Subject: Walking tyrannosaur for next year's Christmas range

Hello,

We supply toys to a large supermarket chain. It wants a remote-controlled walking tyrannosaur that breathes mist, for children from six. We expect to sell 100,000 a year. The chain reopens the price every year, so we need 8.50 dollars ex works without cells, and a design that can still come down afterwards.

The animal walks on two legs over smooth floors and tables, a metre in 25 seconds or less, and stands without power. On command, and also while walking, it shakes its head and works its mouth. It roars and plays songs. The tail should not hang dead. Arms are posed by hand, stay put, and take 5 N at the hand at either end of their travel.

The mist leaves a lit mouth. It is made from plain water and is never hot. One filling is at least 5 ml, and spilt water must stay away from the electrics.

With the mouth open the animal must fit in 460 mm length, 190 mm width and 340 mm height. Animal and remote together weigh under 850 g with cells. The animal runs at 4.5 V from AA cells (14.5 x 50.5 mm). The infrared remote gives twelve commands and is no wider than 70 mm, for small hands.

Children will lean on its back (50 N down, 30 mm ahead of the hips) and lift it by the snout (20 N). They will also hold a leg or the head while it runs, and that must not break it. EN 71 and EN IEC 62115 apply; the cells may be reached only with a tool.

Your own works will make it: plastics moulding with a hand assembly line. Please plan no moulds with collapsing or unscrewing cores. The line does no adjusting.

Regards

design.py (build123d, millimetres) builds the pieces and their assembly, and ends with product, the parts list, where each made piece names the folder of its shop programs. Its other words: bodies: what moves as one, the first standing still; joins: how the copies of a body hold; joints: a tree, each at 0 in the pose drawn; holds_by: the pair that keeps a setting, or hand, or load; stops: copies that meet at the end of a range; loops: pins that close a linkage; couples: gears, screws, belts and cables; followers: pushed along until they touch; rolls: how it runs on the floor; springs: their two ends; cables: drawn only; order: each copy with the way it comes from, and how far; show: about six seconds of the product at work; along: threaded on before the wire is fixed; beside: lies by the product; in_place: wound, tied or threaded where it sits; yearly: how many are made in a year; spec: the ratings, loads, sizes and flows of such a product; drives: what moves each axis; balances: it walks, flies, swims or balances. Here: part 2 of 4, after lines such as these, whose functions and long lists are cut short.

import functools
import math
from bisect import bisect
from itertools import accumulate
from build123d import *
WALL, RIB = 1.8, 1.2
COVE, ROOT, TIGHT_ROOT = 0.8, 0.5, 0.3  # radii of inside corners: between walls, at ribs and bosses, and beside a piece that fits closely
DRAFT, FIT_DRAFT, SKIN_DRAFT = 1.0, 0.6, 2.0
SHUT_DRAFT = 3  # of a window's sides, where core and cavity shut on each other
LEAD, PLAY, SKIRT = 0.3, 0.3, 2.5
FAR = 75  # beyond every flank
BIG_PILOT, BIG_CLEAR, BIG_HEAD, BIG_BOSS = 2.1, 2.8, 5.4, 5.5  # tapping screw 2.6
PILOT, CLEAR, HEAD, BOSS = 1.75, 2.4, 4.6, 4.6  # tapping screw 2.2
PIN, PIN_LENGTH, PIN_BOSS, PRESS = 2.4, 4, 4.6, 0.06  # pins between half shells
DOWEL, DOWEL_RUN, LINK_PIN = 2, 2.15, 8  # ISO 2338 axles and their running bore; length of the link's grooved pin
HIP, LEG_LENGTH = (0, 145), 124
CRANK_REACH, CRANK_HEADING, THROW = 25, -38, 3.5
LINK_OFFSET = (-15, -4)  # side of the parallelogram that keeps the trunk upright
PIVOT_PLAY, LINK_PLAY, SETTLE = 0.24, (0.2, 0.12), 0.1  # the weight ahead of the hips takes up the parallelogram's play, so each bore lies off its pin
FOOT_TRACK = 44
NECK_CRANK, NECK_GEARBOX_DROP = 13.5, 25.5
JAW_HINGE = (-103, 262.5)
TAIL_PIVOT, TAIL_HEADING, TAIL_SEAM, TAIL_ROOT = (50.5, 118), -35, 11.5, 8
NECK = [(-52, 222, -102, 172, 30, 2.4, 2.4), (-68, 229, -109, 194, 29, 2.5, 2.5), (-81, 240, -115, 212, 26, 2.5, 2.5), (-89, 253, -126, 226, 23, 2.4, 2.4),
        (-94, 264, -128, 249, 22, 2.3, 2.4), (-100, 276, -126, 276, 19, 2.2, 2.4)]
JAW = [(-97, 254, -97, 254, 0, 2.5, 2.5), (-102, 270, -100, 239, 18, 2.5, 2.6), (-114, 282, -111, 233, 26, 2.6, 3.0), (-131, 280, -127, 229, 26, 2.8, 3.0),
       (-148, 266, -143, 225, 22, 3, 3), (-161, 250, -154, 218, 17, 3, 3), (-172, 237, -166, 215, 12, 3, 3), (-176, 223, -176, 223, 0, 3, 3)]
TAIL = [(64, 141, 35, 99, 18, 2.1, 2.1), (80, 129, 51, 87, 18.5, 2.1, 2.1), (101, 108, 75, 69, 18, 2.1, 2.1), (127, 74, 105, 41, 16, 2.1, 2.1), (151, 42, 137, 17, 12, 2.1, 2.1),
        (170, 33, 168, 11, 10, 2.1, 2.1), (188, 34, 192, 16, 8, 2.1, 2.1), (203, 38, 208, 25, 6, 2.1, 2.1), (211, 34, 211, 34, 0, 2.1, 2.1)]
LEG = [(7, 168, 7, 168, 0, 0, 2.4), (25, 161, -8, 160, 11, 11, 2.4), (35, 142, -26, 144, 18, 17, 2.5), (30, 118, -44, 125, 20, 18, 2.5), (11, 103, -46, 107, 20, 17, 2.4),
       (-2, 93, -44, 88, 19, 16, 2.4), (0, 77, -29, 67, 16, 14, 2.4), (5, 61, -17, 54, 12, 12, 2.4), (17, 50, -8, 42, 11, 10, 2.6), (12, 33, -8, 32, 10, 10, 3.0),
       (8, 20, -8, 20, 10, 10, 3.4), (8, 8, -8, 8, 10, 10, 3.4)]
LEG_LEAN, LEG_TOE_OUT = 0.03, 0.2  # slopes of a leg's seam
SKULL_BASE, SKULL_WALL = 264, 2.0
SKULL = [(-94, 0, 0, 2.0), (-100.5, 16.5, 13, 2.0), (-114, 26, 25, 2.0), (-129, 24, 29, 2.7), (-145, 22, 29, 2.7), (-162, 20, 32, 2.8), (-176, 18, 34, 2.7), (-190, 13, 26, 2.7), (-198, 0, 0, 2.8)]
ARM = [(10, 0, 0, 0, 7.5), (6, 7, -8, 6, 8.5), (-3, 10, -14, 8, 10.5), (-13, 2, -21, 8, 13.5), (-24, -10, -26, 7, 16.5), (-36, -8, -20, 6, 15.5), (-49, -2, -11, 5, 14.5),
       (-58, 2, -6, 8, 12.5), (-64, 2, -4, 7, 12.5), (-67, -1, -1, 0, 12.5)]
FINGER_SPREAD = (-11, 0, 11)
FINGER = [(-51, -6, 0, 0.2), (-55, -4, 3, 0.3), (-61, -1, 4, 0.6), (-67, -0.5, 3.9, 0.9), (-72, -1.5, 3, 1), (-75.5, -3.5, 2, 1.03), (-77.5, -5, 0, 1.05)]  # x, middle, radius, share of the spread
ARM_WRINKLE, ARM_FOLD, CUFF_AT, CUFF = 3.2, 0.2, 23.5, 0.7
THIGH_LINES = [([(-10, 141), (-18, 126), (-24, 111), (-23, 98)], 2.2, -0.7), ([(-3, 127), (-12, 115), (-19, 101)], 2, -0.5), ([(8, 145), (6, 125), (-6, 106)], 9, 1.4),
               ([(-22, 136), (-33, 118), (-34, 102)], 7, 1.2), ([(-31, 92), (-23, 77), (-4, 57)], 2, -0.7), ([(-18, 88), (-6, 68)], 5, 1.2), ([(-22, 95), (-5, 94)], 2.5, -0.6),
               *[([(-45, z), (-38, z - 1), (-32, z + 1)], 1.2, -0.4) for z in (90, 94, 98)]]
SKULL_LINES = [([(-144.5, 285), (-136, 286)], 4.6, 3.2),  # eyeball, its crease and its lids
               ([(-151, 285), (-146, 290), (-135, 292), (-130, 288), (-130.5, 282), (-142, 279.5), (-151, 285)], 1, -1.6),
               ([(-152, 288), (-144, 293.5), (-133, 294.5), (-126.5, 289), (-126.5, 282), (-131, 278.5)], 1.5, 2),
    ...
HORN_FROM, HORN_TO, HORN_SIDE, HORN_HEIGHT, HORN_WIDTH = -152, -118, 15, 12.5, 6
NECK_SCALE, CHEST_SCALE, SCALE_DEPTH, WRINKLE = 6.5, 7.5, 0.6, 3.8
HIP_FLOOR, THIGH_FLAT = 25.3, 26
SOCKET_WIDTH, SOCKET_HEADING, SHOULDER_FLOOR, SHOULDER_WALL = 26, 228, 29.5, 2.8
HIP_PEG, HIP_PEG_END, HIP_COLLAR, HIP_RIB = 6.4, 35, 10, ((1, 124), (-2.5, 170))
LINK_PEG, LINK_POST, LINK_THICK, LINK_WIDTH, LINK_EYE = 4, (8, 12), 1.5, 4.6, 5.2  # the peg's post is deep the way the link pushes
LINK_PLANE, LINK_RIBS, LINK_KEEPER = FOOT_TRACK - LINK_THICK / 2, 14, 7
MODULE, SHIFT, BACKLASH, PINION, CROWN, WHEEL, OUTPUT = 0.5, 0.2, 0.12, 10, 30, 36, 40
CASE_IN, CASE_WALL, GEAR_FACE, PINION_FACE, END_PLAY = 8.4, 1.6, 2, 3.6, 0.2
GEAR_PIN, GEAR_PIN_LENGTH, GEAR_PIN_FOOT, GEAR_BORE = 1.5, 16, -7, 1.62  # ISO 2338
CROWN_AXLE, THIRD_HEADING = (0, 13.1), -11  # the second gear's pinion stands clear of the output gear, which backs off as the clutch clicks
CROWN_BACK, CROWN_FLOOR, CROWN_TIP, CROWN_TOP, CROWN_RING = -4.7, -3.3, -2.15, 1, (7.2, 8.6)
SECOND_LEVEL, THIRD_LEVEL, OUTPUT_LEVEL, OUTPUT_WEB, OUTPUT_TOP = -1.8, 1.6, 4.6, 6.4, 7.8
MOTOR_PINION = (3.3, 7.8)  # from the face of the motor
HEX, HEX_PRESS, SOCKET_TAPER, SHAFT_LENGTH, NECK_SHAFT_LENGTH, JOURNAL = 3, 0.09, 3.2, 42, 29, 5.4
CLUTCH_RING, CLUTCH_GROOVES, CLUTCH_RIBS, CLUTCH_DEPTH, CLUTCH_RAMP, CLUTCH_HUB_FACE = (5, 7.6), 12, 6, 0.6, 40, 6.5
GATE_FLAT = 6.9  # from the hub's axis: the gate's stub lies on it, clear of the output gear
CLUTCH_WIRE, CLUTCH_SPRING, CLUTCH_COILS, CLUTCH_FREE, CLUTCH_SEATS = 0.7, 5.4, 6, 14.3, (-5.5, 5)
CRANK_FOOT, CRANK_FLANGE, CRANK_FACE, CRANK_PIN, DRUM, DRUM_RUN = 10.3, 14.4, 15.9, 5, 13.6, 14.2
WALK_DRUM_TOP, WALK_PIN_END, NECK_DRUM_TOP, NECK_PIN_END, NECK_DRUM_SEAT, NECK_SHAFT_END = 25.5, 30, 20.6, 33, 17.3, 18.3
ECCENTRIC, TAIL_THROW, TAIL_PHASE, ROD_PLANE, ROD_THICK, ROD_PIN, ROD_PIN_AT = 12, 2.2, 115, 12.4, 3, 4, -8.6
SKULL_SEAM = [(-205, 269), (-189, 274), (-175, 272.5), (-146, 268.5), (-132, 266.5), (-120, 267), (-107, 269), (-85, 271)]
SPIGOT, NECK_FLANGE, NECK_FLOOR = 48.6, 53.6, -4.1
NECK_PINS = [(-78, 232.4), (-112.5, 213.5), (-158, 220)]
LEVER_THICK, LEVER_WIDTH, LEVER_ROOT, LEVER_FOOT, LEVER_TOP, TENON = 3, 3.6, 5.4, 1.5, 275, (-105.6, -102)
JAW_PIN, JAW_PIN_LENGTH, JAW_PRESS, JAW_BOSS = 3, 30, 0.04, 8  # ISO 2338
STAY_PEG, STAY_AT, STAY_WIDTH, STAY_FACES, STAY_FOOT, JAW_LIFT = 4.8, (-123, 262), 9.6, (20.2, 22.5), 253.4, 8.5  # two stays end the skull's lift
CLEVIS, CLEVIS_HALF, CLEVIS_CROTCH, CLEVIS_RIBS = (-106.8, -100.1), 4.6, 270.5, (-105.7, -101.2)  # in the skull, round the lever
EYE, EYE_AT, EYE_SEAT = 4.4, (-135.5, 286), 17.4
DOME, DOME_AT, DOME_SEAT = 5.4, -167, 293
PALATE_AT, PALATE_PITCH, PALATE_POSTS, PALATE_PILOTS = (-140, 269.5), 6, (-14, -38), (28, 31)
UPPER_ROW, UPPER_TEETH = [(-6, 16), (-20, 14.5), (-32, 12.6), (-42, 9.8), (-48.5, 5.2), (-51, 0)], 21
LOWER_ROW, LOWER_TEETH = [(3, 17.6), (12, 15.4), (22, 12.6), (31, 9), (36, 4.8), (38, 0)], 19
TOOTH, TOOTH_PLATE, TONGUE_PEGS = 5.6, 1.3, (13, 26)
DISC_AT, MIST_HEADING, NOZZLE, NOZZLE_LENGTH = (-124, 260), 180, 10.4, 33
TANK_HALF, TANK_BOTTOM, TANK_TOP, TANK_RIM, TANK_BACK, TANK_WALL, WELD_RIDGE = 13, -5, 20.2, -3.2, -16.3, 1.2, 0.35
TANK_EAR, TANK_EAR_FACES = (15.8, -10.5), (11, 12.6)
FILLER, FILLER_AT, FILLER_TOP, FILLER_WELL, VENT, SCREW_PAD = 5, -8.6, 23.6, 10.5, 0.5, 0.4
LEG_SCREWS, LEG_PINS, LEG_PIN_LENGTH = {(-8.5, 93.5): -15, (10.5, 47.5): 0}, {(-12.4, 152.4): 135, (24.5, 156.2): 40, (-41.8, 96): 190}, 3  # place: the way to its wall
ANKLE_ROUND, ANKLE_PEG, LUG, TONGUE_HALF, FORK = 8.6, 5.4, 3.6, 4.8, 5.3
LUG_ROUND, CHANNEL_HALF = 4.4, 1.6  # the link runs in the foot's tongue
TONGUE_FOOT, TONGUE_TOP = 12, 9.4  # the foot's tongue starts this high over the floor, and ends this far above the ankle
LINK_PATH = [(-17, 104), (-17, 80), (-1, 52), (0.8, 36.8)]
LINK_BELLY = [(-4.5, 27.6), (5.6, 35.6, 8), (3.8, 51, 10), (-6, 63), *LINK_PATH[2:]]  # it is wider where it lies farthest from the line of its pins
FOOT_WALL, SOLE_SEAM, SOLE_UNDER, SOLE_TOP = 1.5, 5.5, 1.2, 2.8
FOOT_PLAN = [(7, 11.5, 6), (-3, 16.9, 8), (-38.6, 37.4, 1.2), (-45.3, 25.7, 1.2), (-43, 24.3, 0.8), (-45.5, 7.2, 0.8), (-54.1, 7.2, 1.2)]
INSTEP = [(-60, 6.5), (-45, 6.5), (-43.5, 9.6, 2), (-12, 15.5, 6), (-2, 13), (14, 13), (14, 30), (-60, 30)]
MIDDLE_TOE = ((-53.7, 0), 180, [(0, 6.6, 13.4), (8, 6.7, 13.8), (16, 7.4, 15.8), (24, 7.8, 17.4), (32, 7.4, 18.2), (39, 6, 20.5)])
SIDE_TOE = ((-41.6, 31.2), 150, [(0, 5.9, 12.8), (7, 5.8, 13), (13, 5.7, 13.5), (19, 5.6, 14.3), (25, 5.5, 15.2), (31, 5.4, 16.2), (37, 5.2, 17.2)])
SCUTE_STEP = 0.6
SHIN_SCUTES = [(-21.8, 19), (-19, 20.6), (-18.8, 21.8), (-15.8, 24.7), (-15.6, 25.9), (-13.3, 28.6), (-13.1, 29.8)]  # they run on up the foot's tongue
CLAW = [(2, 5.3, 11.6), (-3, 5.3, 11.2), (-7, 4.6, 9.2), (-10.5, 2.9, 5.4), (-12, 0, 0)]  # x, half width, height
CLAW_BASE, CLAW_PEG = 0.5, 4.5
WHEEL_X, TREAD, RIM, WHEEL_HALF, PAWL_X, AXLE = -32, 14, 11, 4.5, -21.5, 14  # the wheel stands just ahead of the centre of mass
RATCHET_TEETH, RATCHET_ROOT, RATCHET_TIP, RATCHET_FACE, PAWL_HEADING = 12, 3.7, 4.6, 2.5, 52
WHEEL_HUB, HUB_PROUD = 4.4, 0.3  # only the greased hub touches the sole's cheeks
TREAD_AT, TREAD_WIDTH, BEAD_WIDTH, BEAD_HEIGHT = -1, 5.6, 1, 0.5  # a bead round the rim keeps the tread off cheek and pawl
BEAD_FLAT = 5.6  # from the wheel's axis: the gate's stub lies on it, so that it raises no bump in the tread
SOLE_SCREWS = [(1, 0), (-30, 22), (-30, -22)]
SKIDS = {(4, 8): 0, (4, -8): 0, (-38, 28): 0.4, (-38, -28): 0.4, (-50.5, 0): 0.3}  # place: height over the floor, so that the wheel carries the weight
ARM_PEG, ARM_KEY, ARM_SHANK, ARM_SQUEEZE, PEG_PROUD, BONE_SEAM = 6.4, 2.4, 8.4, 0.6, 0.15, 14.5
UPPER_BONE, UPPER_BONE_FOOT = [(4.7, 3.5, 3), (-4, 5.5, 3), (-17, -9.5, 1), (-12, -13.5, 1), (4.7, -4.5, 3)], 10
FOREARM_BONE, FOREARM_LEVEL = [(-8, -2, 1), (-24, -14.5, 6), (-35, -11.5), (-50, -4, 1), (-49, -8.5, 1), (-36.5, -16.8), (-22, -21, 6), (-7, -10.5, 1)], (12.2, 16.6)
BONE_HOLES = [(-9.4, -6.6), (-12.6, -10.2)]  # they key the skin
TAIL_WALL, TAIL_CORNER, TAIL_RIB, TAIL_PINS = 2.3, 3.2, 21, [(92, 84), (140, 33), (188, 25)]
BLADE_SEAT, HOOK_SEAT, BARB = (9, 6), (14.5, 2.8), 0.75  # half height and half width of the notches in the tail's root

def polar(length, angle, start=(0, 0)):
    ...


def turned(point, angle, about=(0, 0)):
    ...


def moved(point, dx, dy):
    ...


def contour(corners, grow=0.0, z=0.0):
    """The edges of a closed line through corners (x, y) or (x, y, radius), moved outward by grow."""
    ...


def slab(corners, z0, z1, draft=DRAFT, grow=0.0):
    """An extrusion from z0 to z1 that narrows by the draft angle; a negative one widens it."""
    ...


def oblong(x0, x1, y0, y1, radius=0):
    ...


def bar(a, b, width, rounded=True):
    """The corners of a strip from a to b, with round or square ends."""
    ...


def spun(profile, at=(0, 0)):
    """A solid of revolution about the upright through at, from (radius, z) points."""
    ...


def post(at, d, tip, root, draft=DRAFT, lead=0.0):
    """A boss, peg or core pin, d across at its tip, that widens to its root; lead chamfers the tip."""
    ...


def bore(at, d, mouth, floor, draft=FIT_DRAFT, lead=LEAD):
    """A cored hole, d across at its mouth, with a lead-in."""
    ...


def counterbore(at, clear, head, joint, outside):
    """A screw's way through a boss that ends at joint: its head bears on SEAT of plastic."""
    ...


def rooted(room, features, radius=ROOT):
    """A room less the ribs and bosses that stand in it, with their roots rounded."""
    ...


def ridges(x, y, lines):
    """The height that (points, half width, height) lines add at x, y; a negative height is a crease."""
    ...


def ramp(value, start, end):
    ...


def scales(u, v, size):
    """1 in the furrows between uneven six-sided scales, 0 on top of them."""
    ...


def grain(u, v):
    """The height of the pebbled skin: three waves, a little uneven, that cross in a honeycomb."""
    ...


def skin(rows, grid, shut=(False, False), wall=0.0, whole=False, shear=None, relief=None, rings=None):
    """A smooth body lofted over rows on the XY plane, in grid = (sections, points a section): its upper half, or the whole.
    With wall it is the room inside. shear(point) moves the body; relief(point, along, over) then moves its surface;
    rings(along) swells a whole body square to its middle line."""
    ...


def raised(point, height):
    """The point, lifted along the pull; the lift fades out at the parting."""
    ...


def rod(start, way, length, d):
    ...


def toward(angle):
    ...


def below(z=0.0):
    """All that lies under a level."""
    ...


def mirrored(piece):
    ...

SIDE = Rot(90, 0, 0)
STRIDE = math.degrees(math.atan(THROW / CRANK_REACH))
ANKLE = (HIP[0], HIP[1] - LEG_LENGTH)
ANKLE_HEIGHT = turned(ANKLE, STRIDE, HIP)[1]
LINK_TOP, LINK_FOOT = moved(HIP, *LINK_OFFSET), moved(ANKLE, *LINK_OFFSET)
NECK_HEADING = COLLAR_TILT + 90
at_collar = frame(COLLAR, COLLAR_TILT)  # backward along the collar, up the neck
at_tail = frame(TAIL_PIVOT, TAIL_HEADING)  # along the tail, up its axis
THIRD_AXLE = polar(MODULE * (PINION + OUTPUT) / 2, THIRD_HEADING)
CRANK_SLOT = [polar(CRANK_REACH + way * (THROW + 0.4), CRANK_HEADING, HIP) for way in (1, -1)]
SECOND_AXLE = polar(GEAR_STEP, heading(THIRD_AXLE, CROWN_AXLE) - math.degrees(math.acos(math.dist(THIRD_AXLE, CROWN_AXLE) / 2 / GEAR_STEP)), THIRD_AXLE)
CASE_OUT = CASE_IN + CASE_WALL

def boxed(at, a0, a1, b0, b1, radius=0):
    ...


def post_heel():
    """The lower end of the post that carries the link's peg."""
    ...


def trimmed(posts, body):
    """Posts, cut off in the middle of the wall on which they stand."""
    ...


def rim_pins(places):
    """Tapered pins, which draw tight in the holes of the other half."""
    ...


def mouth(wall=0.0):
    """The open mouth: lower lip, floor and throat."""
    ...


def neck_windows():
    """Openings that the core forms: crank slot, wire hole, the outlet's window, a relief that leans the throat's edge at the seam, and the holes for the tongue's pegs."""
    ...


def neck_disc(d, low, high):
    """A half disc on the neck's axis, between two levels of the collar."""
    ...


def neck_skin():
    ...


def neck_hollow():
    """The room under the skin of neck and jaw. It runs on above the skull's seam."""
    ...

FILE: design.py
@functools.cache
def neck_room():
    """The room in a neck half, with that in its spigot, less the bosses for the jaw's pin and the stay's peg."""
    cheek = CLEVIS_HALF + END_PLAY
    with BuildPart() as spigot:
        add(neck_disc(SPIGOT - 2 * WALL, NECK_FLOOR + WALL, 3.5))
        floor = spigot.faces().sort_by(Axis((0, 0, 0), toward(NECK_HEADING)))[0]
        fillet(floor.edges().filter_by(GeomType.LINE, reverse=True), COVE)
    with BuildPart() as room:
        add([rooted(neck_hollow(), [post(JAW_HINGE, JAW_BOSS, cheek, 30, FIT_DRAFT)], COVE), spigot.part])
        add([slab(bar(JAW_HINGE, polar(JAW_BOSS, 270, JAW_HINGE), RIB, False), cheek + 2, 30, -FIT_DRAFT), post(STAY_AT, STAY_PEG + 2, STAY_FACES[1] + 0.4, 30)], mode=Mode.SUBTRACT)
    return room.part


@functools.cache
def neck_half():
    with BuildPart() as part:
        add(neck_skin())
        add([neck_room(), *neck_windows(), bore(JAW_HINGE, JAW_PIN + PLAY, CLEVIS_HALF + END_PLAY, JAW_PIN_LENGTH / 2 + PLAY)], mode=Mode.SUBTRACT)
        add(post(STAY_AT, STAY_PEG, STAY_FACES[0] - 0.8, STAY_FACES[1] + 1, FIT_DRAFT, LEAD))
    return part.part


@functools.cache
def neck_mid_wall():
    return (skin(NECK, (24, 26), wall=WALL / 2) + skin(JAW, (30, 26), (True, True), WALL / 2)) - mouth(WALL / 2)


def make_jaw_lever():
    """The jaw's pin and a tenon locate it in the skull; its foot lies on the front of the neck's crank pin."""
    along = THROW - NECK_CRANK - (CRANK_PIN + LEVER_WIDTH) / 2 + 0.06
    knee = at_collar(along, LEVER_FOOT + 7)
    with BuildPart() as part:
        with BuildSketch():
            with BuildLine() as path:
                FilletPolyline(at_collar(along, LEVER_FOOT), knee, JAW_HINGE, radius=4)
            SlotArc(path.wire(), LEVER_WIDTH - 0.8)
            Polygon(moved(knee, -1, 4), moved(knee, 0.8, 4), moved(JAW_HINGE, LEVER_ROOT / 2, 0), moved(JAW_HINGE, -LEVER_ROOT / 2, 0), align=None)
            with Locations(at_collar(along, LEVER_FOOT)):
                Circle(LEVER_WIDTH / 2)
            with Locations(JAW_HINGE):
                Circle(JAW_PIN / 2 + 2)
            make_face(contour(oblong(*TENON, JAW_HINGE[1], LEVER_TOP, 0.6)))
        extrude(amount=LEVER_THICK / 2, both=True)
        add(bore(JAW_HINGE, JAW_PIN - JAW_PRESS, LEVER_THICK / 2, -LEVER_THICK, 0), mode=Mode.SUBTRACT)
    return part.part


def make_neck_left():
    with BuildPart() as part:
        add(neck_half())
        add(trimmed([post(c, PIN_BOSS - 0.6, 0, 22, FIT_DRAFT) for c in NECK_PINS], neck_mid_wall()) + rim_pins(NECK_PINS))
    return part.part


def make_neck_right():
    with BuildPart() as part:
        add(neck_half())
        add(trimmed([post(c, PIN_BOSS, 0, 22, FIT_DRAFT) for c in NECK_PINS], neck_mid_wall()))
        add([bore(c, PIN, 0, 5.5) for c in NECK_PINS], mode=Mode.SUBTRACT)
    return mirrored(part.part)


def horn(p, width, drop):
    rise = ramp(p.X, HORN_FROM - 8, HORN_TO + 16) / ramp(HORN_TO, HORN_FROM - 8, HORN_TO + 16) * ramp(p.X, HORN_TO + drop, HORN_TO + drop - 6)
    return HORN_HEIGHT * rise ** 1.6 * math.exp(-((abs(p.Y) - HORN_SIDE + 1) / width) ** 2) * ramp(p.Z, 8, 20)


def skull_relief(p, *_):
    side, level = abs(p.Y), p.Z + SKULL_BASE
    pebbles = grain(p.X, level) * ramp(p.X, -150, -155) * ramp(level, 275, 277) * ramp(level, 291, 288) * ramp(side, 10, 12)
    nape = SCALE_DEPTH * scales(p.X, math.atan2(side, p.Z) * 22, NECK_SCALE) * ramp(p.X, -120, -116) * ramp(level, 270, 273)
    p += Vector(0, math.copysign(pebbles, p.Y), horn(p, HORN_WIDTH, 5) - nape)
    outward = Vector(0, p.Y, 0.5 * max(p.Z - 16, 0) + 0.01).normalized()
    return p + outward * (ridges(p.X, p.Z + SKULL_BASE, SKULL_LINES) * ramp(abs(p.Y), 2, 9))


def under_skull():
    """All below the lip and the seam, in the skull's frame."""
    return Pos(0, 0, -SKULL_BASE) * SIDE * slab([*((x, z, 0 if k in (0, len(SKULL_SEAM) - 1) else 12) for k, (x, z) in enumerate(SKULL_SEAM)), (-60, 271), (-60, 230), (-235, 230), (-235, 269)], -60, 60, 0)


PALATE = Pos(PALATE_AT[0], 0, PALATE_AT[1]) * Rot(0, PALATE_PITCH, 0)
MIST = SIDE * Plane((*DISC_AT, 0), x_dir=(0, 0, 1), z_dir=toward(MIST_HEADING)).location
FILLER_PLACE = (DISC_AT[0] - FILLER_AT, 0)
TANK_POSTS = [(DISC_AT[0] - TANK_EAR[1], way * TANK_EAR[0]) for way in (1, -1)]
MIST_LEVEL = DISC_AT[1] - SKULL_BASE


def skull_holes():
    """The receiver's hole, and the well round the filler. The tank's neck is cemented into its floor, so that what is spilt stays outside."""
    floor = MIST_LEVEL + FILLER_TOP
    return [rod((DOME_AT, 0, DOME_SEAT - SKULL_BASE - 1), (0, 0, 1), 8, DOME + 0.1), post(FILLER_PLACE, FILLER_WELL, floor, 35, 2),
            bore(FILLER_PLACE, FILLER + 2 * TANK_WALL + 0.2, MIST_LEVEL + TANK_TOP + 0.2, floor + 0.5, 0)]


def jaw_bores(reach=CLEVIS_HALF + 0.5):
    """The holes for the jaw's pin, on the left and on the right."""
    return [rod((JAW_HINGE[0], -way * LEVER_THICK / 2, JAW_HINGE[1] - SKULL_BASE), (0, -way, 0), reach - LEVER_THICK / 2, JAW_PIN + 0.05) for way in (1, -1)]


def stay_windows(reach=STAY_FACES[1] + 0.5):
    """The slots in which the neck's pegs ride, on the left and on the right."""
    end = turned(STAY_AT, JAW_LIFT - math.degrees(PLAY / math.dist(STAY_AT, JAW_HINGE)), JAW_HINGE)
    return [Pos(0, 0, -SKULL_BASE) * SIDE * slab(bar(STAY_AT, end, STAY_PEG + 2 * PLAY), way * (STAY_FACES[0] - 0.3), way * reach, -FIT_DRAFT) for way in (1, -1)]


def make_skull():
    rows = [(x, -half, x, half, height, full, full) for x, half, height, full in SKULL]
    posts = [(PALATE * Pos(x, 0, TOOTH_PLATE)).position + Vector(0.15, 0, -SKULL_BASE) for x in PALATE_POSTS]
    crotch, ear, gap = CLEVIS_CROTCH - SKULL_BASE, MIST_LEVEL + TANK_EAR_FACES[1], LEVER_THICK / 2 + 0.1
    front, rear = STAY_AT[0] - STAY_WIDTH / 2, STAY_AT[0] + STAY_WIDTH / 2
    with BuildPart() as room:
        add(skin(rows, (44, 40), (True, True), SKULL_WALL, relief=lambda p, *_: p + Vector(0, 0, 0.6 * horn(p + Vector(0, math.copysign(1.2, p.Y), 2), HORN_WIDTH - 2, 3))))
        add([post((p.X, 0), BOSS, p.Z + 0.25, 40, FIT_DRAFT) for p in posts], mode=Mode.SUBTRACT)
        add([slab(oblong(EYE_AT[0] - 3.4, EYE_AT[0] + 3.4, way * (EYE_SEAT - RIB), way * 30), EYE_AT[1] - SKULL_BASE - 3.4, 45, -DRAFT) for way in (1, -1)], mode=Mode.SUBTRACT)
        add(post((DOME_AT, 0), DOME + 2.6, DOME_SEAT - SKULL_BASE, 40), mode=Mode.SUBTRACT)
        add([slab(oblong(CLEVIS[0], SKULL[0][0], -CLEVIS_HALF, CLEVIS_HALF), crotch, 30, -FIT_DRAFT), post(FILLER_PLACE, FILLER_WELL + 2.6, MIST_LEVEL + TANK_TOP + 0.2, 40)], mode=Mode.SUBTRACT)
        add([slab(oblong(x - SKULL_WALL / 2, x + SKULL_WALL / 2, -30, 30), crotch, 30, -FIT_DRAFT) for x in CLEVIS_RIBS], mode=Mode.SUBTRACT)  # they spread the hinge's force over the nape
        add([post(c, BOSS, ear, 30, FIT_DRAFT) + slab(bar(c, (c[0], 2 * c[1]), RIB, False), ear + 0.5, 30, -FIT_DRAFT) for c in TANK_POSTS], mode=Mode.SUBTRACT)
        add([slab(oblong(front - 0.3, rear + 0.3, way * (STAY_FACES[0] - 0.3), way * 30), 0, 20, -FIT_DRAFT) for way in (1, -1)], mode=Mode.SUBTRACT)
        add([bore((p.X, 0), PIN + 0.4, p.Z + 0.25, top) for p, top in zip(posts, PALATE_PILOTS)])
    with BuildPart() as part:
        add(skin(rows, (120, 110), (True, True), relief=skull_relief))
        add([under_skull(), room.part], mode=Mode.SUBTRACT)
        add([slab(oblong(front, rear, *(way * y for y in STAY_FACES)), 3.5, STAY_FOOT - SKULL_BASE, FIT_DRAFT, 0.06) for way in (1, -1)])
        add([slab(oblong(*CLEVIS, way * gap, way * CLEVIS_HALF), crotch, JAW_HINGE[1] - SKULL_BASE - JAW_BOSS / 2, FIT_DRAFT) for way in (1, -1)])
        add([slab(oblong(*TENON, -gap + 0.05, gap - 0.05), crotch - 0.1, LEVER_TOP - SKULL_BASE + 0.2, FIT_DRAFT, 0.09), *(bore(c, PILOT, ear, ear + 5.6) for c in TANK_POSTS)], mode=Mode.SUBTRACT)
        add([*skull_holes(), *stay_windows(), *jaw_bores(), *(rod((EYE_AT[0], way * EYE_SEAT, EYE_AT[1] - SKULL_BASE), (0, way, 0), 10, EYE + 0.2) for way in (1, -1))], mode=Mode.SUBTRACT)
    return part.part


def make_eye():
    with BuildPart() as part:
        with BuildSketch(Plane.XZ):
            with BuildLine():
                Polyline((EYE / 2, 2.6), (EYE / 2, LEAD), (EYE / 2 - LEAD, 0), (0, 0), (0, 4.3))
                RadiusArc((0, 4.3), (EYE / 2, 2.6), 2.3)
            make_face()
        revolve(axis=Axis.Z)
    return part.part


def tooth(height):
    """A blunt tooth that stands on z = 0."""
    r = TOOTH / 2
    with BuildPart() as part:
        with BuildSketch(Plane.XZ):
            with BuildLine():
                Polyline((0.4, height), (0, height), (0, 0), (r, 0), (r - 0.15, height - 4.5), (1.2, height - 0.7))
                TangentArc((1.2, height - 0.7), (0.4, height), tangent=(1.35 - r, 3.8))
            make_face()
        revolve(axis=Axis.Z)
    return part.part


def tooth_row(row, count):
    """Even places along both sides of a jaw, and the outline of the plate that carries them."""
    line = Edge.make_spline([(x, y, 0) for x, y in row + [(x, -y) for x, y in row[-2::-1]]])
    way = math.copysign(1, row[-1][0])
    places = [line.position_at(k / (count - 1)) for k in range(count)]
    plate = [(row[0][0] - way * 0.5, row[0][1], 0), *((p.X, p.Y, 0) for p in places[1:-1]), (row[0][0] - way * 0.5, -row[0][1], 0)]
    return places, [(x, y, 0.01) for x, y, _ in plate]


def make_upper_teeth():
    """The teeth hang below z = 0; the palate lies above it."""
    places, plate = tooth_row(UPPER_ROW, UPPER_TEETH)
    with BuildPart() as part:
        add(slab(plate, 0, TOOTH_PLATE, 2, TOOTH / 2 + 0.2))
        for k, place in enumerate(places):
            add(Pos(place) * Rot(180, 0, 0) * tooth(9 + 0.8 * (k % 2) + 1.2 * (abs(k - UPPER_TEETH // 2) < 7)))
        add([post((x, 0), PIN, TOOTH_PLATE + 3, TOOTH_PLATE - 0.2, FIT_DRAFT, LEAD) for x in PALATE_POSTS])
    return part.part


def make_lower_teeth():
    places, plate = tooth_row(LOWER_ROW, LOWER_TEETH)
    with BuildPart() as part:
        add(slab(plate, 0, TOOTH_PLATE, 2, TOOTH / 2 + 0.2))
        for k, place in enumerate(places):
            add(Pos(place.X, place.Y, TOOTH_PLATE - 0.3) * tooth(5.3 + 0.5 * (k % 2 == 0)))
        with Locations(*((x, 0) for x in TONGUE_PEGS)):
            Hole((PIN + 0.2) / 2)
    return part.part


def make_tongue():
    rows = [(x, -half, x, half, height, 2.6, 2.6) for x, half, height in ((2, 0, 0), (4, 9, 1.8), (11, 11, 3.8), (21, 8.5, 4.6), (30, 5, 4), (34, 0, 0))]
    with BuildPart() as part:
        add(skin(rows, (30, 36), (True, True), relief=lambda p, *_: p - Vector(0, 0, 0.28 * max(p.Z, 0) * math.exp(-(p.Y / 1.8) ** 2))))
        add(below(), mode=Mode.SUBTRACT)
        add([post((x, 0), PIN, -TOOTH_PLATE - WALL, 0.5, FIT_DRAFT, LEAD) for x in TONGUE_PEGS])
    return part.part


# ---------------------------------------------------------------- legs

def leg_seam(x, z):
    """How far out the seam between a leg's shells lies."""
    return FOOT_TRACK - LEG_LEAN * (z - ANKLE[1]) - LEG_TOE_OUT * x


LEG_SEAM = Plane((*ANKLE, FOOT_TRACK), x_dir=(1, 0, -LEG_TOE_OUT), z_dir=(LEG_TOE_OUT, LEG_LEAN, 1))


def leg_body(side, wall=0.0):
    """The outer (side 1) or inner (side -1) half of a leg, or the room in it."""
    def relief(p, along, over):
        lines = ridges(p.X, p.Y, THIGH_LINES) if side > 0 else 0
        shin = ramp(p.Y, 62, 50)
        texture = 0.15 * shin * math.sin(2 * math.pi * along / WRINKLE) + (1 - shin) * grain(over, along)
        return p + Vector(0, 0, side * (lines + texture) * ramp(side * (p.Z - leg_seam(p.X, p.Y)), 1, 8))

    rows = [(*r[:4], r[4 if side > 0 else 5], r[6], r[6]) for r in LEG]
    x, z, r = *ANKLE, ANKLE_ROUND - wall
    with BuildPart() as part:
        add(skin(rows, (40, 22) if wall else (140, 72) if side > 0 else (140, 60), (True, False), wall, shear=lambda p: Vector(p.X, p.Y, leg_seam(p.X, p.Y) + side * p.Z), relief=None if wall else relief))
        add(slab(oblong(x - 20, x + 20, z - 25, z - 0.5), 20, FAR, 0) - post(ANKLE, 2 * r - 0.5, FOOT_TRACK + side * 16, FOOT_TRACK - side * 8), mode=Mode.SUBTRACT)
        if side < 0:
            add(below(THIGH_FLAT + wall), mode=Mode.SUBTRACT)
        if not wall:
            add(LEG_SEAM.location * Rot(90 - 90 * side, 0, 0) * below(), mode=Mode.SUBTRACT)
    return part.part


def ankle_fork(side):
    """The slot in which the foot's tongue and lug swing."""
    x, z = ANKLE
    return slab([(x - 16, z - 14), (x + 12, z - 14), (x + 12, z - 2), (x + 5.5, z - 2), (x - 2, z + 15.2), (x - 5.5, z + 15.2), (x - 8.6, z + 11.2), (x - 16, z + 11.2)], FOOT_TRACK + side * FORK, FOOT_TRACK - side * 5, -SHUT_DRAFT, -0.18)


def hip_holes():
    """Through the inner shell: hip bore, the window for the link's post, and the crank's slot."""
    swept = [(*turned(end, way * (STRIDE + 1), HIP), 0.1) for end, way in ((LINK_TOP, -1), (post_heel(), -1), (post_heel(), 1), (LINK_TOP, 1))]
    return [bore(moved(HIP, 0, -SETTLE), HIP_PEG + PIVOT_PLAY + 0.18, THIGH_FLAT, HIP_PEG_END), slab(swept, THIGH_FLAT + 12, THIGH_FLAT - 0.5, -SHUT_DRAFT, LINK_POST[0] / 2 + 0.5),
            slab(bar(*CRANK_SLOT, CRANK_PIN + PLAY), THIGH_FLAT - 0.5, THIGH_FLAT + 3.4, 0)]


def leg_screws():
    """Each screw's place, and the level at which the shells' bosses meet there."""
    return [*((c, leg_seam(*c)) for c in LEG_SCREWS), (ANKLE, FOOT_TRACK - LUG / 2 - 0.2)]


def wall_posts(places, width, side):
    """Bosses that rise from a leg's seam and are tied to its wall."""
    return [slab(bar(c, polar(4, way, c), width), leg_seam(*c) - 3 * side, leg_seam(*c) + 30 * side, -FIT_DRAFT) for c, way in places.items()]


def make_leg_outer_left():
    """A tube in the thigh keeps the link on its peg."""
    keeper = LINK_PLANE + LINK_THICK + 0.9
    posts = wall_posts(LEG_SCREWS, BOSS, 1) + wall_posts(LEG_PINS, PIN_BOSS, 1)
    posts += [post(ANKLE, ANKLE_PEG + 2, FOOT_TRACK + LUG / 2 + 0.2, FAR), post(LINK_TOP, LINK_KEEPER, keeper, FAR, FIT_DRAFT) - post(LINK_TOP, LINK_KEEPER - 3.4, FAR + 1, keeper - 1, FIT_DRAFT)]
    with BuildPart() as part:
        add(leg_body(1))
        add([leg_body(1, WALL).cut(*posts), ankle_fork(1).cut(*posts)], mode=Mode.SUBTRACT)
        add(post(ANKLE, ANKLE_PEG, leg_screws()[-1][1], FOOT_TRACK + 3, FIT_DRAFT, LEAD))
        add([bore(c, PILOT, level - 0.4 * (c != ANKLE), level + depth) for (c, level), depth in zip(leg_screws(), (11, 7, 10))], mode=Mode.SUBTRACT)
        add([bore(c, PIN, leg_seam(*c) - 0.6, leg_seam(*c) + LEG_PIN_LENGTH + 0.3, lead=0.1) for c in LEG_PINS], mode=Mode.SUBTRACT)
    return part.part

def make_leg_inner_left():
    posts = [*wall_posts(LEG_SCREWS, HEAD + 2 * RIB, -1), *wall_posts(LEG_PINS, PIN_BOSS - 0.6, -1), post(ANKLE, HEAD + 2 * RIB, leg_screws()[-1][1], 10)]
    posts += [post(HIP, HIP_COLLAR - 0.3, HIP_PEG_END - PLAY, 20, FIT_DRAFT), slab(bar(*CRANK_SLOT, CRANK_PIN + PLAY + 2 * WALL), 20, THIGH_FLAT + 3)]
    with BuildPart() as part:
        add(leg_body(-1))
        add([leg_body(-1, WALL).cut(*posts), ankle_fork(-1).cut(*posts)], mode=Mode.SUBTRACT)
        add(hip_holes() + [counterbore(c, CLEAR, HEAD, level, 15) for c, level in leg_screws()], mode=Mode.SUBTRACT)
        add([post(c, PIN, leg_seam(*c) + LEG_PIN_LENGTH, leg_seam(*c) - 1, FIT_DRAFT, LEAD) for c in LEG_PINS])
    return part.part


make_leg_outer_left, make_leg_inner_left = functools.cache(make_leg_outer_left), functools.cache(make_leg_inner_left)


def make_leg_outer_right():
    return mirrored(make_leg_outer_left())


def make_leg_inner_right():
    return mirrored(make_leg_inner_left())


def link_holes():
    """Place and diameter of the link's two holes."""
    return [(moved(at, 0, way * play * SETTLE / PIVOT_PLAY), pin + play) for at, way, pin, play in zip((LINK_TOP, LINK_FOOT), (1, -1), (LINK_PEG, DOWEL), LINK_PLAY)]


def make_leg_link():
    """The second side of the parallelogram. It follows the bends of the leg and is pressed endwise by 5 N, and by 55 N when a child leans on the back, so it is steel."""
    (top, _), (foot, _) = link_holes()
    with BuildPart() as part:
        with BuildSketch():
            with BuildLine() as path:
                FilletPolyline(top, *LINK_PATH, foot, radius=10)
            SlotArc(path.wire(), LINK_WIDTH)
            make_face(contour(LINK_BELLY))
            with Locations(top):
                Circle(LINK_PEG / 2 + 2.5)
            with Locations(foot):
                Circle(LINK_EYE / 2 + 0.1)
            for at, d in link_holes():
                with Locations(at):
                    Circle(d / 2, mode=Mode.SUBTRACT)
        extrude(amount=LINK_THICK)
    return part.part


# ---------------------------------------------------------------- feet

def foot_plan():
    return FOOT_PLAN + [(x, -y, r) for x, y, r in FOOT_PLAN[::-1]]


def toes():
    """Each toe's place (its tip, with x toward the heel) and scutes."""
    (x, y), way, scutes = SIDE_TOE
    return [(Pos(*MIDDLE_TOE[0]), MIDDLE_TOE[2]), (Pos(x, y) * Rot(0, 0, way + 180), scutes), (Pos(x, -y) * Rot(0, 0, 180 - way), scutes)]


def toe(scutes, wall=0.0):
    """A toe of overlapping scutes, or the room in it."""
    def section(s, half, top, lean=0.0):
        low, high = SOLE_SEAM - 1, top - wall
        corners = [(-half + wall, low), (half - wall, low), (half - wall - 0.5, high, 0.72 * half - 0.8 * wall), (-half + wall + 0.5, high, 0.72 * half - 0.8 * wall)]
        return Pos(s, 0, low) * Rot(0, lean, 0) * Pos(0, 0, -low) * Plane.YZ.location * Wire(contour(corners))

    if wall:
        return [Solid.make_loft([section(wall, *scutes[0][1:], 2), *(section(*s) for s in scutes[1:-2]), section(scutes[-2][0] - 3, *scutes[-3][1:], -2)], ruled=True)]
    return [Solid.make_loft([section(a[0], *a[1:], 2), section(b[0] + 1.3, b[1] - SCUTE_STEP / 2, b[2] - SCUTE_STEP, -2)], ruled=True) for a, b in zip(scutes, scutes[1:])]


def across_foot(corners, half):
    return SIDE * slab(corners, -half, half, 0)


def foot_holes():
    """Ankle bore and the blind hole for the link's pin, as far as their slide pins reach."""
    return [rod((0, -LUG / 2 - 0.5, ANKLE_HEIGHT - SETTLE), (0, 1, 0), 80, ANKLE_PEG + PIVOT_PLAY + 0.03),
            rod((LINK_OFFSET[0], TONGUE_HALF - LINK_PIN - 0.8, ANKLE_HEIGHT + LINK_OFFSET[1]), (0, 1, 0), 80, DOWEL - 0.08)]


def tongue_back(low):
    """The rear edge of the foot's tongue, from its top down to low. It leans, as the core of the link's channel shuts on the cavity there."""
    lean = math.tan(math.radians(SHUT_DRAFT))
    return [(-LUG_ROUND - 1 - (z - TONGUE_FOOT) * lean, z, radius) for z, radius in ((ANKLE_HEIGHT + TONGUE_TOP, 1), (low, 0))]


def link_channel():
    """The way for the link, up through the foot's tongue."""
    z, front = ANKLE_HEIGHT, LINK_OFFSET[0] - LINK_EYE / 2 - 0.5
    corners = [(front - 0.3, SOLE_SEAM - 1), (front, z + LINK_OFFSET[1] + 0.6), (front + 7.9, z + TONGUE_TOP), *tongue_back(SOLE_SEAM - 1)]
    return across_foot(corners, 3) & slab(oblong(-20, 0, -CHANNEL_HALF, CHANNEL_HALF), z + 12, 0, -FIT_DRAFT)


def make_foot():
    z = ANKLE_HEIGHT
    tongue = [(-22, TONGUE_FOOT), *SHIN_SCUTES, (-11.5, z + TONGUE_TOP, 0.6), *tongue_back(TONGUE_FOOT)]
    lug = [(-LUG_ROUND - 0.2, 11), (-LUG_ROUND, z + LUG_ROUND + 0.4, LUG_ROUND), (4.9, z + LUG_ROUND + 0.4, LUG_ROUND), (5.4, 11)]
    with BuildPart() as room:
        add(slab(foot_plan(), SOLE_SEAM - 2, 20, 3, 0.1 - FOOT_WALL))
        add([Pos(0, 0, -FOOT_WALL) * across_foot([(-60, 6.5), (-43.5, 6.5), (-42.3, 9.4), (-12, 15.2), (-10, 12.4), (14, 12.4), (14, 30), (-60, 30)], 50)], mode=Mode.SUBTRACT)
        add([place * s for place, scutes in toes() for s in toe(scutes, FOOT_WALL)])
        add([slab(oblong(-23, -11, -3.2, 3.2, 1), 6, 15, 3), link_channel()])
        add(across_foot([(WHEEL_X - 7.6, 4), (PAWL_X + 2, 4), (PAWL_X + 1.8, 11), (WHEEL_X + 5.5, TREAD + 0.4, 5), (WHEEL_X - 7.4, TREAD + 0.4, 7)], 6) & slab(oblong(-45, 0, -4.9, 4.9), 3, 20, FIT_DRAFT))
        add([post(c, BOSS, SOLE_TOP + 2, 20) for c in SOLE_SCREWS], mode=Mode.SUBTRACT)
        add([slab(oblong(x - 2, x + 2, way * (WHEEL_HALF + 0.5), way * (WHEEL_HALF + 2.9)), (TREAD + DOWEL) / 2 + 0.05, 20, -DRAFT) for x in (WHEEL_X, PAWL_X) for way in (1, -1)], mode=Mode.SUBTRACT)
    with BuildPart() as part:
        add(slab(foot_plan(), SOLE_SEAM, 20, 3))
        add(across_foot(INSTEP, 50), mode=Mode.SUBTRACT)
        for place, scutes in toes():
            add([place * s for s in toe(scutes)])
        add([below(SOLE_SEAM), rod((0, -25, z), (0, 1, 0), 50, 2 * ANKLE_ROUND + 0.8)], mode=Mode.SUBTRACT)
        add(across_foot(tongue, 6) & slab(oblong(-25, 0, -TONGUE_HALF - 0.2, TONGUE_HALF + 0.2), TONGUE_FOOT, 40, FIT_DRAFT))
        add(across_foot(lug, 3) & slab(oblong(-15, 10, -LUG / 2 - 0.12, LUG / 2 + 0.12), 10, 40, FIT_DRAFT))
        add(room.part, mode=Mode.SUBTRACT)
        add([post(c, BOSS - 0.1, SOLE_TOP + 2, SOLE_SEAM + 0.5, 0) for c in SOLE_SCREWS])
        add([bore(c, PILOT, SOLE_TOP + 2, 11.3) for c in SOLE_SCREWS] + foot_holes(), mode=Mode.SUBTRACT)
    return part.part


def sole_windows():
    """The wheel's window, and the notches for the claws' tabs."""
    return [slab(oblong(WHEEL_X - 6.5, WHEEL_X + 6.5, -WHEEL_HALF - 0.12, WHEEL_HALF + 0.12), SOLE_UNDER - 0.5, SOLE_TOP + 0.5, 0),
            *(place * slab(oblong(-1, 2.5, -2.7, 2.7), SOLE_TOP + 0.05, SOLE_SEAM + 1, 0) for place, _ in toes())]


def make_sole():
    axle = TREAD / 2
    with BuildPart() as part:
        add(slab(foot_plan(), SOLE_SEAM, SOLE_UNDER, 2))
        add(slab(foot_plan(), SOLE_SEAM + 0.5, SOLE_TOP, 2, -FOOT_WALL), mode=Mode.SUBTRACT)
        add([slab(oblong(WHEEL_X - 3, PAWL_X + 3, way * (WHEEL_HALF + 0.14), way * (AXLE / 2 + 1.3)), SOLE_TOP - 0.2, axle + 0.9, FIT_DRAFT) for way in (1, -1)])
        for x in (WHEEL_X, PAWL_X):
            add(across_foot([(x - 1.05, axle - 1.02, 1), (x + 1.05, axle - 1.02, 1), (x + 1.15, axle + 2), (x - 1.15, axle + 2)], AXLE / 2 + 0.15), mode=Mode.SUBTRACT)
        add([place * post((CLAW_PEG, 0), PIN, SOLE_SEAM - 0.1, SOLE_TOP - 0.2, lead=LEAD) for place, _ in toes()])
        add([post(c, 4, height, SOLE_UNDER + 0.2, 15) for c, height in SKIDS.items()])
        add([post(c, HEAD + 2 * RIB, SOLE_TOP + 2, SOLE_TOP - 0.2) for c in SOLE_SCREWS])
        add([counterbore(c, CLEAR, HEAD, SOLE_TOP + 2, 0) for c in SOLE_SCREWS], mode=Mode.SUBTRACT)
        add(sole_windows(), mode=Mode.SUBTRACT)
    return part.part


def make_claw():
    """It points to -x from the tip of its toe; its tab lies on a peg of the sole."""
    rows = [(x, -half, x, half, height, 2.2, 2.2) for x, half, height in CLAW]
    lift = Pos(0, 0, CLAW_BASE)
    with BuildPart() as part:
        add(lift * skin(rows, (16, 20), (False, True)))
        add([below(CLAW_BASE), across_foot([(-0.4, -3), (5, -3), (5, 16), (-0.7, 16)], 9)], mode=Mode.SUBTRACT)
        add((lift * skin(rows, (16, 20), (False, True), FOOT_WALL)) - across_foot([(-1.8, -3), (5, -3), (5, 16), (-2.1, 16)], 9), mode=Mode.SUBTRACT)
        add(slab([(-1.2, -2.5), (CLAW_PEG + 2.5, -2.5, 1.5), (CLAW_PEG + 2.5, 2.5, 1.5), (-1.2, 2.5)], SOLE_TOP + 0.1, SOLE_SEAM - 0.05))
        add(bore((CLAW_PEG, 0), PIN + 0.2, SOLE_TOP + 0.1, SOLE_SEAM + 1, 0, 0.1), mode=Mode.SUBTRACT)
    return part.part


def make_wheel():
    """Rim and ratchet in one; the top turns toward -x as the foot rolls forward."""
    pitch, split, end = 360 / RATCHET_TEETH, WHEEL_HALF - RATCHET_FACE, HUB_PROUD - WHEEL_HALF
    with BuildPart() as part:
        add(spun([(0, end), (RIM / 2 - LEAD, end), (RIM / 2, end + LEAD), (RIM / 2, split), (0, split)]))
        with Locations((0, 0, TREAD_AT)):
            Cylinder(RIM / 2 + BEAD_HEIGHT, BEAD_WIDTH)
        with Locations((BEAD_FLAT, 0, TREAD_AT)):
            Box(BEAD_HEIGHT, RIM, BEAD_WIDTH, align=(Align.MIN, Align.CENTER, Align.CENTER), mode=Mode.SUBTRACT)
        with BuildSketch(Plane.XY.offset(split)):
            Polygon(*(polar(r, PAWL_HEADING + 4 + k * pitch) for k in range(RATCHET_TEETH) for r in (RATCHET_ROOT, RATCHET_TIP)), align=None)
        extrude(amount=RATCHET_FACE - HUB_PROUD)
        Cylinder(WHEEL_HUB / 2, 2 * WHEEL_HALF)
        add(spun([(2.1, -WHEEL_HALF - 1), (4.3, -WHEEL_HALF - 1), (4.15, 0.3), (2.25, 0.3)]), mode=Mode.SUBTRACT)
        Hole(DOWEL_RUN / 2)
    return part.part


def make_tread():
    """It is stretched over the rim, and its groove takes the bead."""
    inside = RIM / 2 - 0.3
    with BuildPart() as part:
        with Locations((0, 0, TREAD_AT)):
            Cylinder(TREAD / 2, TREAD_WIDTH)
            fillet(part.edges().filter_by(GeomType.CIRCLE), 0.5)
            Cylinder(inside, TREAD_WIDTH, mode=Mode.SUBTRACT)
            Cylinder(inside + BEAD_HEIGHT, BEAD_WIDTH, mode=Mode.SUBTRACT)
    return part.part


def make_pawl():
    """It lies on the ratchet by its own weight."""
    tip = polar(RATCHET_ROOT + 0.12, PAWL_HEADING, (WHEEL_X - PAWL_X, 0))
    with BuildPart() as part:
        add(slab([tip, (-2.6, 1.15), (-1, 0), (0.8, 1.6), (-3.2, 3.2), polar(1.2, PAWL_HEADING, tip)], WHEEL_HALF - RATCHET_FACE + 0.5, WHEEL_HALF, 0))
        add(post((0, 0), 4.2, -WHEEL_HALF, WHEEL_HALF, FIT_DRAFT))
        Hole(DOWEL_RUN / 2)
    return part.part


# ---------------------------------------------------------------- arms and tail

@functools.cache
def make_arm_bone_left():
    """The stiff core of an arm, with the key that ends its swing. Its peg stands proud of the wall, so that the screw seats on it."""
    end = -SHOULDER_WALL - PEG_PROUD
    with BuildPart() as part:
        add([slab(UPPER_BONE, BONE_SEAM, UPPER_BONE_FOOT), slab(FOREARM_BONE, BONE_SEAM, FOREARM_LEVEL[0]), slab(FOREARM_BONE, BONE_SEAM, FOREARM_LEVEL[1])])
        add([post((0, 0), ARM_PEG - 0.04, end, 1, FIT_DRAFT, LEAD), post((0, 0), ARM_SHANK, 0.5, UPPER_BONE_FOOT + 0.5, FIT_DRAFT)])
        add(slab(oblong(-ARM_PEG / 2 - 2.6, 0, 0.1 - ARM_KEY / 2, ARM_KEY / 2 - 0.1), 0.2 - SHOULDER_WALL, UPPER_BONE_FOOT + 0.5, -FIT_DRAFT))
        add([bore((0, 0), BIG_PILOT, end, UPPER_BONE_FOOT), *(bore(c, 2.8, UPPER_BONE_FOOT, FOREARM_LEVEL[1] + 1, lead=0.1) for c in BONE_HOLES)], mode=Mode.SUBTRACT)
    return part.part


def make_arm_bone_right():
    return mirrored(make_arm_bone_left())


@functools.cache
def make_arm_left():
    """Moulded over its bone. The screw draws its soft shoulder against the socket, where friction holds the pose."""
    rows = [(x, top, x, low, half, 2.2, 2.2, middle) for x, top, low, half, middle in ARM]
    with BuildPart() as part:
        add(skin(rows, (150, 64), (True, True), whole=True, rings=lambda s: ARM_FOLD * ramp(s, 3, 8) * ramp(s, 72, 66) * math.sin(2 * math.pi * s / ARM_WRINKLE)))
        for spread in FINGER_SPREAD:
            add(skin([(x, z + r, x, z - r, r * 1.05, 2, 2, ARM[-1][4] + spread * share) for x, z, r, share in FINGER], (44, 16), (True, True), whole=True,
                     rings=lambda s: CUFF * ramp(s, CUFF_AT - 7, CUFF_AT - 1) * ramp(s, CUFF_AT + 0.5, CUFF_AT - 0.5)))
        add(post((0, 0), ARM_PEG + 8, -ARM_SQUEEZE, 8.5, 0, 0.5))
        add([make_arm_bone_left(), rod((0, 0, -1), (0, 0, 1), UPPER_BONE_FOOT + 2, BIG_PILOT + 1)], mode=Mode.SUBTRACT)
    return part.part


def make_arm_right():
    return mirrored(make_arm_left())


def tail_mouth():
    """Notches in the tail's root and in the rib behind it, for the carrier's blades and hooks."""
    return [slab(boxed(at_tail, TAIL_ROOT - 1, end, -half, half), width, -1, -SHUT_DRAFT, -0.06) for (half, width), end in ((BLADE_SEAT, TAIL_RIB + 3), (HOOK_SEAT, TAIL_ROOT + TAIL_WALL + 1))]


def tail_relief(p, along, over):
    return raised(p, ramp(along, 17, 24) * grain(over, along))


@functools.cache
def tail_body(wall=0.0):
    """The left half of the tail, or the room in it."""
    with BuildPart() as part:
        add(skin(TAIL, (30, 30), (False, True), wall) if wall else skin(TAIL, (150, 50), (False, True), relief=tail_relief))
        add(slab(boxed(at_tail, -40, TAIL_ROOT + wall - 0.05, -50, 50), -5, 40, -FIT_DRAFT), mode=Mode.SUBTRACT)
        root = part.faces().filter_by(lambda f: f.geom_type == GeomType.PLANE and f.normal_at().dot(toward(TAIL_HEADING)) < -0.99).sort_by(SortBy.AREA)[-1]
        fillet(root.edges().sort_by(SortBy.LENGTH)[-1], TAIL_CORNER - wall)
        if wall:
            add([slab(boxed(at_tail, TAIL_RIB, TAIL_RIB + RIB, -40, 40), -5, 30, -FIT_DRAFT), *(post(c, PIN_BOSS, -5, 30, FIT_DRAFT) for c in TAIL_PINS)], mode=Mode.SUBTRACT)
        else:
            add(below(), mode=Mode.SUBTRACT)
    return part.part


def make_tail_left():
    """The curled tail is made in two halves, since it cannot be blown from a straight tube"""
    with BuildPart() as part:
        add(tail_body())
        add([tail_body(TAIL_WALL), *tail_mouth()], mode=Mode.SUBTRACT)
        add(rim_pins(TAIL_PINS))
    return part.part


def make_tail_right():
    with BuildPart() as part:
        add(tail_body())
        add([tail_body(TAIL_WALL), *tail_mouth(), *(bore(c, PIN, 0, 5.5) for c in TAIL_PINS)], mode=Mode.SUBTRACT)
    return mirrored(part.part)


# ---------------------------------------------------------------- gearbox

def toothed(count):
    """The section of a spur gear with a tooth on +x. Pinions are shifted outward and wheels inward."""
    shift, pitch, pressure = SHIFT if count == PINION else -SHIFT, MODULE * count / 2, math.radians(20)

    def flank(r, centre, way):
        rolled = math.acos(min(pitch * math.cos(pressure) / r, 1))
        half = (math.pi / 2 + 2 * shift * math.tan(pressure) - BACKLASH / MODULE / 2) / count + math.tan(pressure) - pressure - math.tan(rolled) + rolled
        return polar(r, centre + way * math.degrees(half))

    radii, step, edges = [pitch + MODULE * (shift + h) for h in (-1.25, 0.1, 1)], 360 / count, []
    for centre in (k * step for k in range(count)):
        up, down = [flank(r, centre, -1) for r in radii], [flank(r, centre, 1) for r in radii[::-1]]
        edges += [Edge.make_three_point_arc(*up), Edge.make_line(up[-1], down[0]), Edge.make_three_point_arc(*down), Edge.make_line(down[-1], flank(radii[0], centre + step, -1))]
    return Face(Wire(edges))


def hexagon(across, z0, z1):
    return slab([polar(across / math.sqrt(3), 60 * k) for k in range(6)], z0, z1, 0)


def make_motor_pinion():
    with BuildPart() as part:
        extrude(toothed(PINION), MOTOR_PINION[1] - MOTOR_PINION[0])
        add(bore((0, 0), DOWEL - PRESS, 0, 6, 0, 0.2), mode=Mode.SUBTRACT)
    return part.part


def make_crown_gear():
    inner, outer = CROWN_RING
    with BuildPart() as part:
        add(spun([(0, CROWN_BACK), (outer + 0.1, CROWN_BACK), (outer + 0.1, CROWN_FLOOR), (0, CROWN_FLOOR)]))
        with PolarLocations(0, CROWN):
            add(Solid.extrude(Face(Wire.make_polygon([(inner, y, z) for y, z in ((-0.53, CROWN_FLOOR), (0.53, CROWN_FLOOR), (0.12, CROWN_TIP), (-0.12, CROWN_TIP))])), (outer - inner, 0, 0)))
        extrude(Pos(0, 0, CROWN_FLOOR) * toothed(PINION), CROWN_TOP - CROWN_FLOOR)
        add(bore((0, 0), GEAR_BORE, CROWN_BACK, CROWN_TOP + 1, 0, 0.2), mode=Mode.SUBTRACT)
    return part.part


def make_step_gear():
    with BuildPart() as part:
        extrude(toothed(WHEEL), GEAR_FACE)
        extrude(Pos(0, 0, GEAR_FACE) * toothed(PINION), PINION_FACE)
        add(bore((0, 0), GEAR_BORE, 0, GEAR_FACE + PINION_FACE + 1, 0, 0.2), mode=Mode.SUBTRACT)
    return part.part


def hex_socket(mouth, floor):
    """A press fit on a hexagon shaft, with a lead-in."""
    way, across = math.copysign(1, floor - mouth), HEX - HEX_PRESS
    return hexagon(across, mouth - way, floor) + slab([polar(across / math.sqrt(3), 60 * k) for k in range(6)], mouth - way * 0.1, mouth + way * LEAD, 45, LEAD + 0.1)


def clutch_ridge(inner, outer, top):
    """A radial rib of the clutch, or the groove in which it sits."""
    foot = OUTPUT_WEB - CLUTCH_DEPTH
    half = 0.25 + (top - foot) / math.tan(math.radians(CLUTCH_RAMP))
    return Solid.extrude(Face(Wire.make_polygon([(inner, y, z) for y, z in ((-0.25, foot), (0.25, foot), (half, top), (-half, top))])), (outer - inner, 0, 0))


def make_output_gear():
    """It is free on the shaft, and backs away against its spring when the hub's ribs climb out of its grooves."""
    inner, outer = CLUTCH_RING
    with BuildPart() as part:
        extrude(Pos(0, 0, OUTPUT_LEVEL) * toothed(OUTPUT), OUTPUT_TOP - OUTPUT_LEVEL)
        add([post((0, 0), 2 * outer, OUTPUT_WEB, OUTPUT_TOP + 1, FIT_DRAFT), post((0, 0), CLUTCH_SPRING + 0.2, CLUTCH_SEATS[1], OUTPUT_LEVEL - 1, 15)], mode=Mode.SUBTRACT)
        with PolarLocations(0, CLUTCH_GROOVES):
            add(clutch_ridge(inner - 0.2, outer - 0.1, OUTPUT_WEB), mode=Mode.SUBTRACT)
        add(bore((0, 0), 2 * HEX / math.sqrt(3) + 0.2, CLUTCH_SEATS[1], OUTPUT_WEB + 1, 0, 0.2), mode=Mode.SUBTRACT)
    return part.part


def journal(way):
    """The stub that runs in the gear cover (way 1) or in the case (-1)."""
    return post((0, 0), JOURNAL - 0.04, way * (CASE_OUT + 0.1), way * (OUTPUT_TOP - 0.5), FIT_DRAFT, 0.2)


def make_clutch_hub():
    """Pressed on the shaft; the ribs under its disc take the torque from the output gear."""
    (inner, outer), face = CLUTCH_RING, CLUTCH_HUB_FACE
    with BuildPart() as part:
        add([post((0, 0), 2 * outer - PLAY, OUTPUT_TOP, face, FIT_DRAFT), journal(1)])
        with PolarLocations(0, CLUTCH_RIBS):
            add(clutch_ridge(inner, outer - 0.3, face))
        add([hex_socket(face, CASE_OUT + 1), slab(oblong(-outer, outer, GATE_FLAT, outer), OUTPUT_TOP, face, FIT_DRAFT)], mode=Mode.SUBTRACT)
    return part.part


def make_clutch_bush():
    """Pressed on the shaft; it seats the clutch spring."""
    with BuildPart() as part:
        add([post((0, 0), JOURNAL + 2, CLUTCH_SEATS[0], END_PLAY - CASE_IN, FIT_DRAFT), journal(-1)])
        add(hex_socket(CLUTCH_SEATS[0], -CASE_OUT - 1), mode=Mode.SUBTRACT)
    return part.part


def coil(outer, wire, length):
    """A coil spring at its fitted length."""
    with BuildPart() as part:
        with BuildSketch():
            Circle(outer / 2)
            Circle(outer / 2 - wire, mode=Mode.SUBTRACT)
        extrude(amount=length)
    return part.part


def make_clutch_spring():
    return coil(CLUTCH_SPRING, CLUTCH_WIRE, CLUTCH_SEATS[1] - CLUTCH_SEATS[0])


def hex_shaft(length):
    with BuildPart() as part:
        with BuildSketch():
            RegularPolygon(HEX / 2, 6, major_radius=False)
        extrude(amount=length / 2, both=True)
    return part.part


def make_output_shaft():
    """It reaches deep into both walking cranks, which twist it when the legs are forced the same way."""
    return hex_shaft(SHAFT_LENGTH)


def make_neck_shaft():
    return hex_shaft(NECK_SHAFT_LENGTH)


def crank_socket(top):
    """Its mouth tapers, to guide the shaft in. The crank cannot creep off: the thigh or the neck's floor lies over its drum."""
    across = HEX - HEX_PRESS
    mouth = slab([polar(across / math.sqrt(3), 60 * k) for k in range(6)], CRANK_FOOT + SOCKET_TAPER, CRANK_FOOT - 0.05, -FIT_DRAFT)
    return hex_socket(CRANK_FOOT, top) + mouth


def make_walk_crank():
    """Its drum runs in the trunk's wall, which takes the leg's force off the shaft. On the left one the eccentric works the tail."""
    centre = polar(TAIL_THROW, TAIL_PHASE)
    with BuildPart() as part:
        add([post(centre, ECCENTRIC - 0.08, CRANK_FOOT, CRANK_FLANGE, FIT_DRAFT, LEAD), post(centre, ECCENTRIC + 3.4, CRANK_FACE, CRANK_FLANGE), post((0, 0), DRUM, WALK_DRUM_TOP, CRANK_FLANGE, FIT_DRAFT, LEAD)])
        add(post((0, 0), DRUM - 3.4, CRANK_FACE + 0.3, WALK_DRUM_TOP + 1), mode=Mode.SUBTRACT)
        add([post((THROW, 0), CRANK_PIN, WALK_PIN_END, CRANK_FACE, FIT_DRAFT, LEAD), post((0, 0), HEX + 3.6, SHAFT_LENGTH / 2 + 1.4, CRANK_FACE)])
        with BuildSketch(Plane.XY.offset(CRANK_FOOT)):
            SlotArc(CenterArc((0, 0), 4.7, TAIL_PHASE - 40, 80, mode=Mode.PRIVATE), 2.8)
        extrude(amount=CRANK_FLANGE - CRANK_FOOT, taper=DRAFT, mode=Mode.SUBTRACT)
        add([crank_socket(SHAFT_LENGTH / 2 + 0.1), bore((THROW, 0), 2, WALK_PIN_END, WALK_PIN_END - 6, lead=0.1)], mode=Mode.SUBTRACT)
    return part.part


def make_neck_crank():
    """Its drum runs between ribs of the trunk's halves; its pin works the neck and the jaw lever."""
    with BuildPart() as part:
        add(post((0, 0), DRUM + 0.1, NECK_DRUM_TOP, CRANK_FLANGE, FIT_DRAFT, LEAD))
        add(post((0, 0), DRUM - 3.4, NECK_DRUM_TOP - 2.2, CRANK_FLANGE - 1), mode=Mode.SUBTRACT)
        add([post((0, 0), HEX + 4, CRANK_FOOT, NECK_DRUM_TOP - 1, FIT_DRAFT, LEAD), post((THROW, 0), CRANK_PIN - 0.3, NECK_PIN_END, NECK_DRUM_TOP - 1, FIT_DRAFT, LEAD)])
        add([crank_socket(NECK_SHAFT_END + 0.1), bore((THROW, 0), 2, NECK_PIN_END, NECK_PIN_END - 6, lead=0.1)], mode=Mode.SUBTRACT)
    return part.part


def gear_seats():
    """Each axle's place, and the levels between which its gear runs."""
    step = GEAR_FACE + PINION_FACE
    return [(CROWN_AXLE, CROWN_BACK, CROWN_TOP), (SECOND_AXLE, SECOND_LEVEL, SECOND_LEVEL + step), (THIRD_AXLE, THIRD_LEVEL, THIRD_LEVEL + step)]
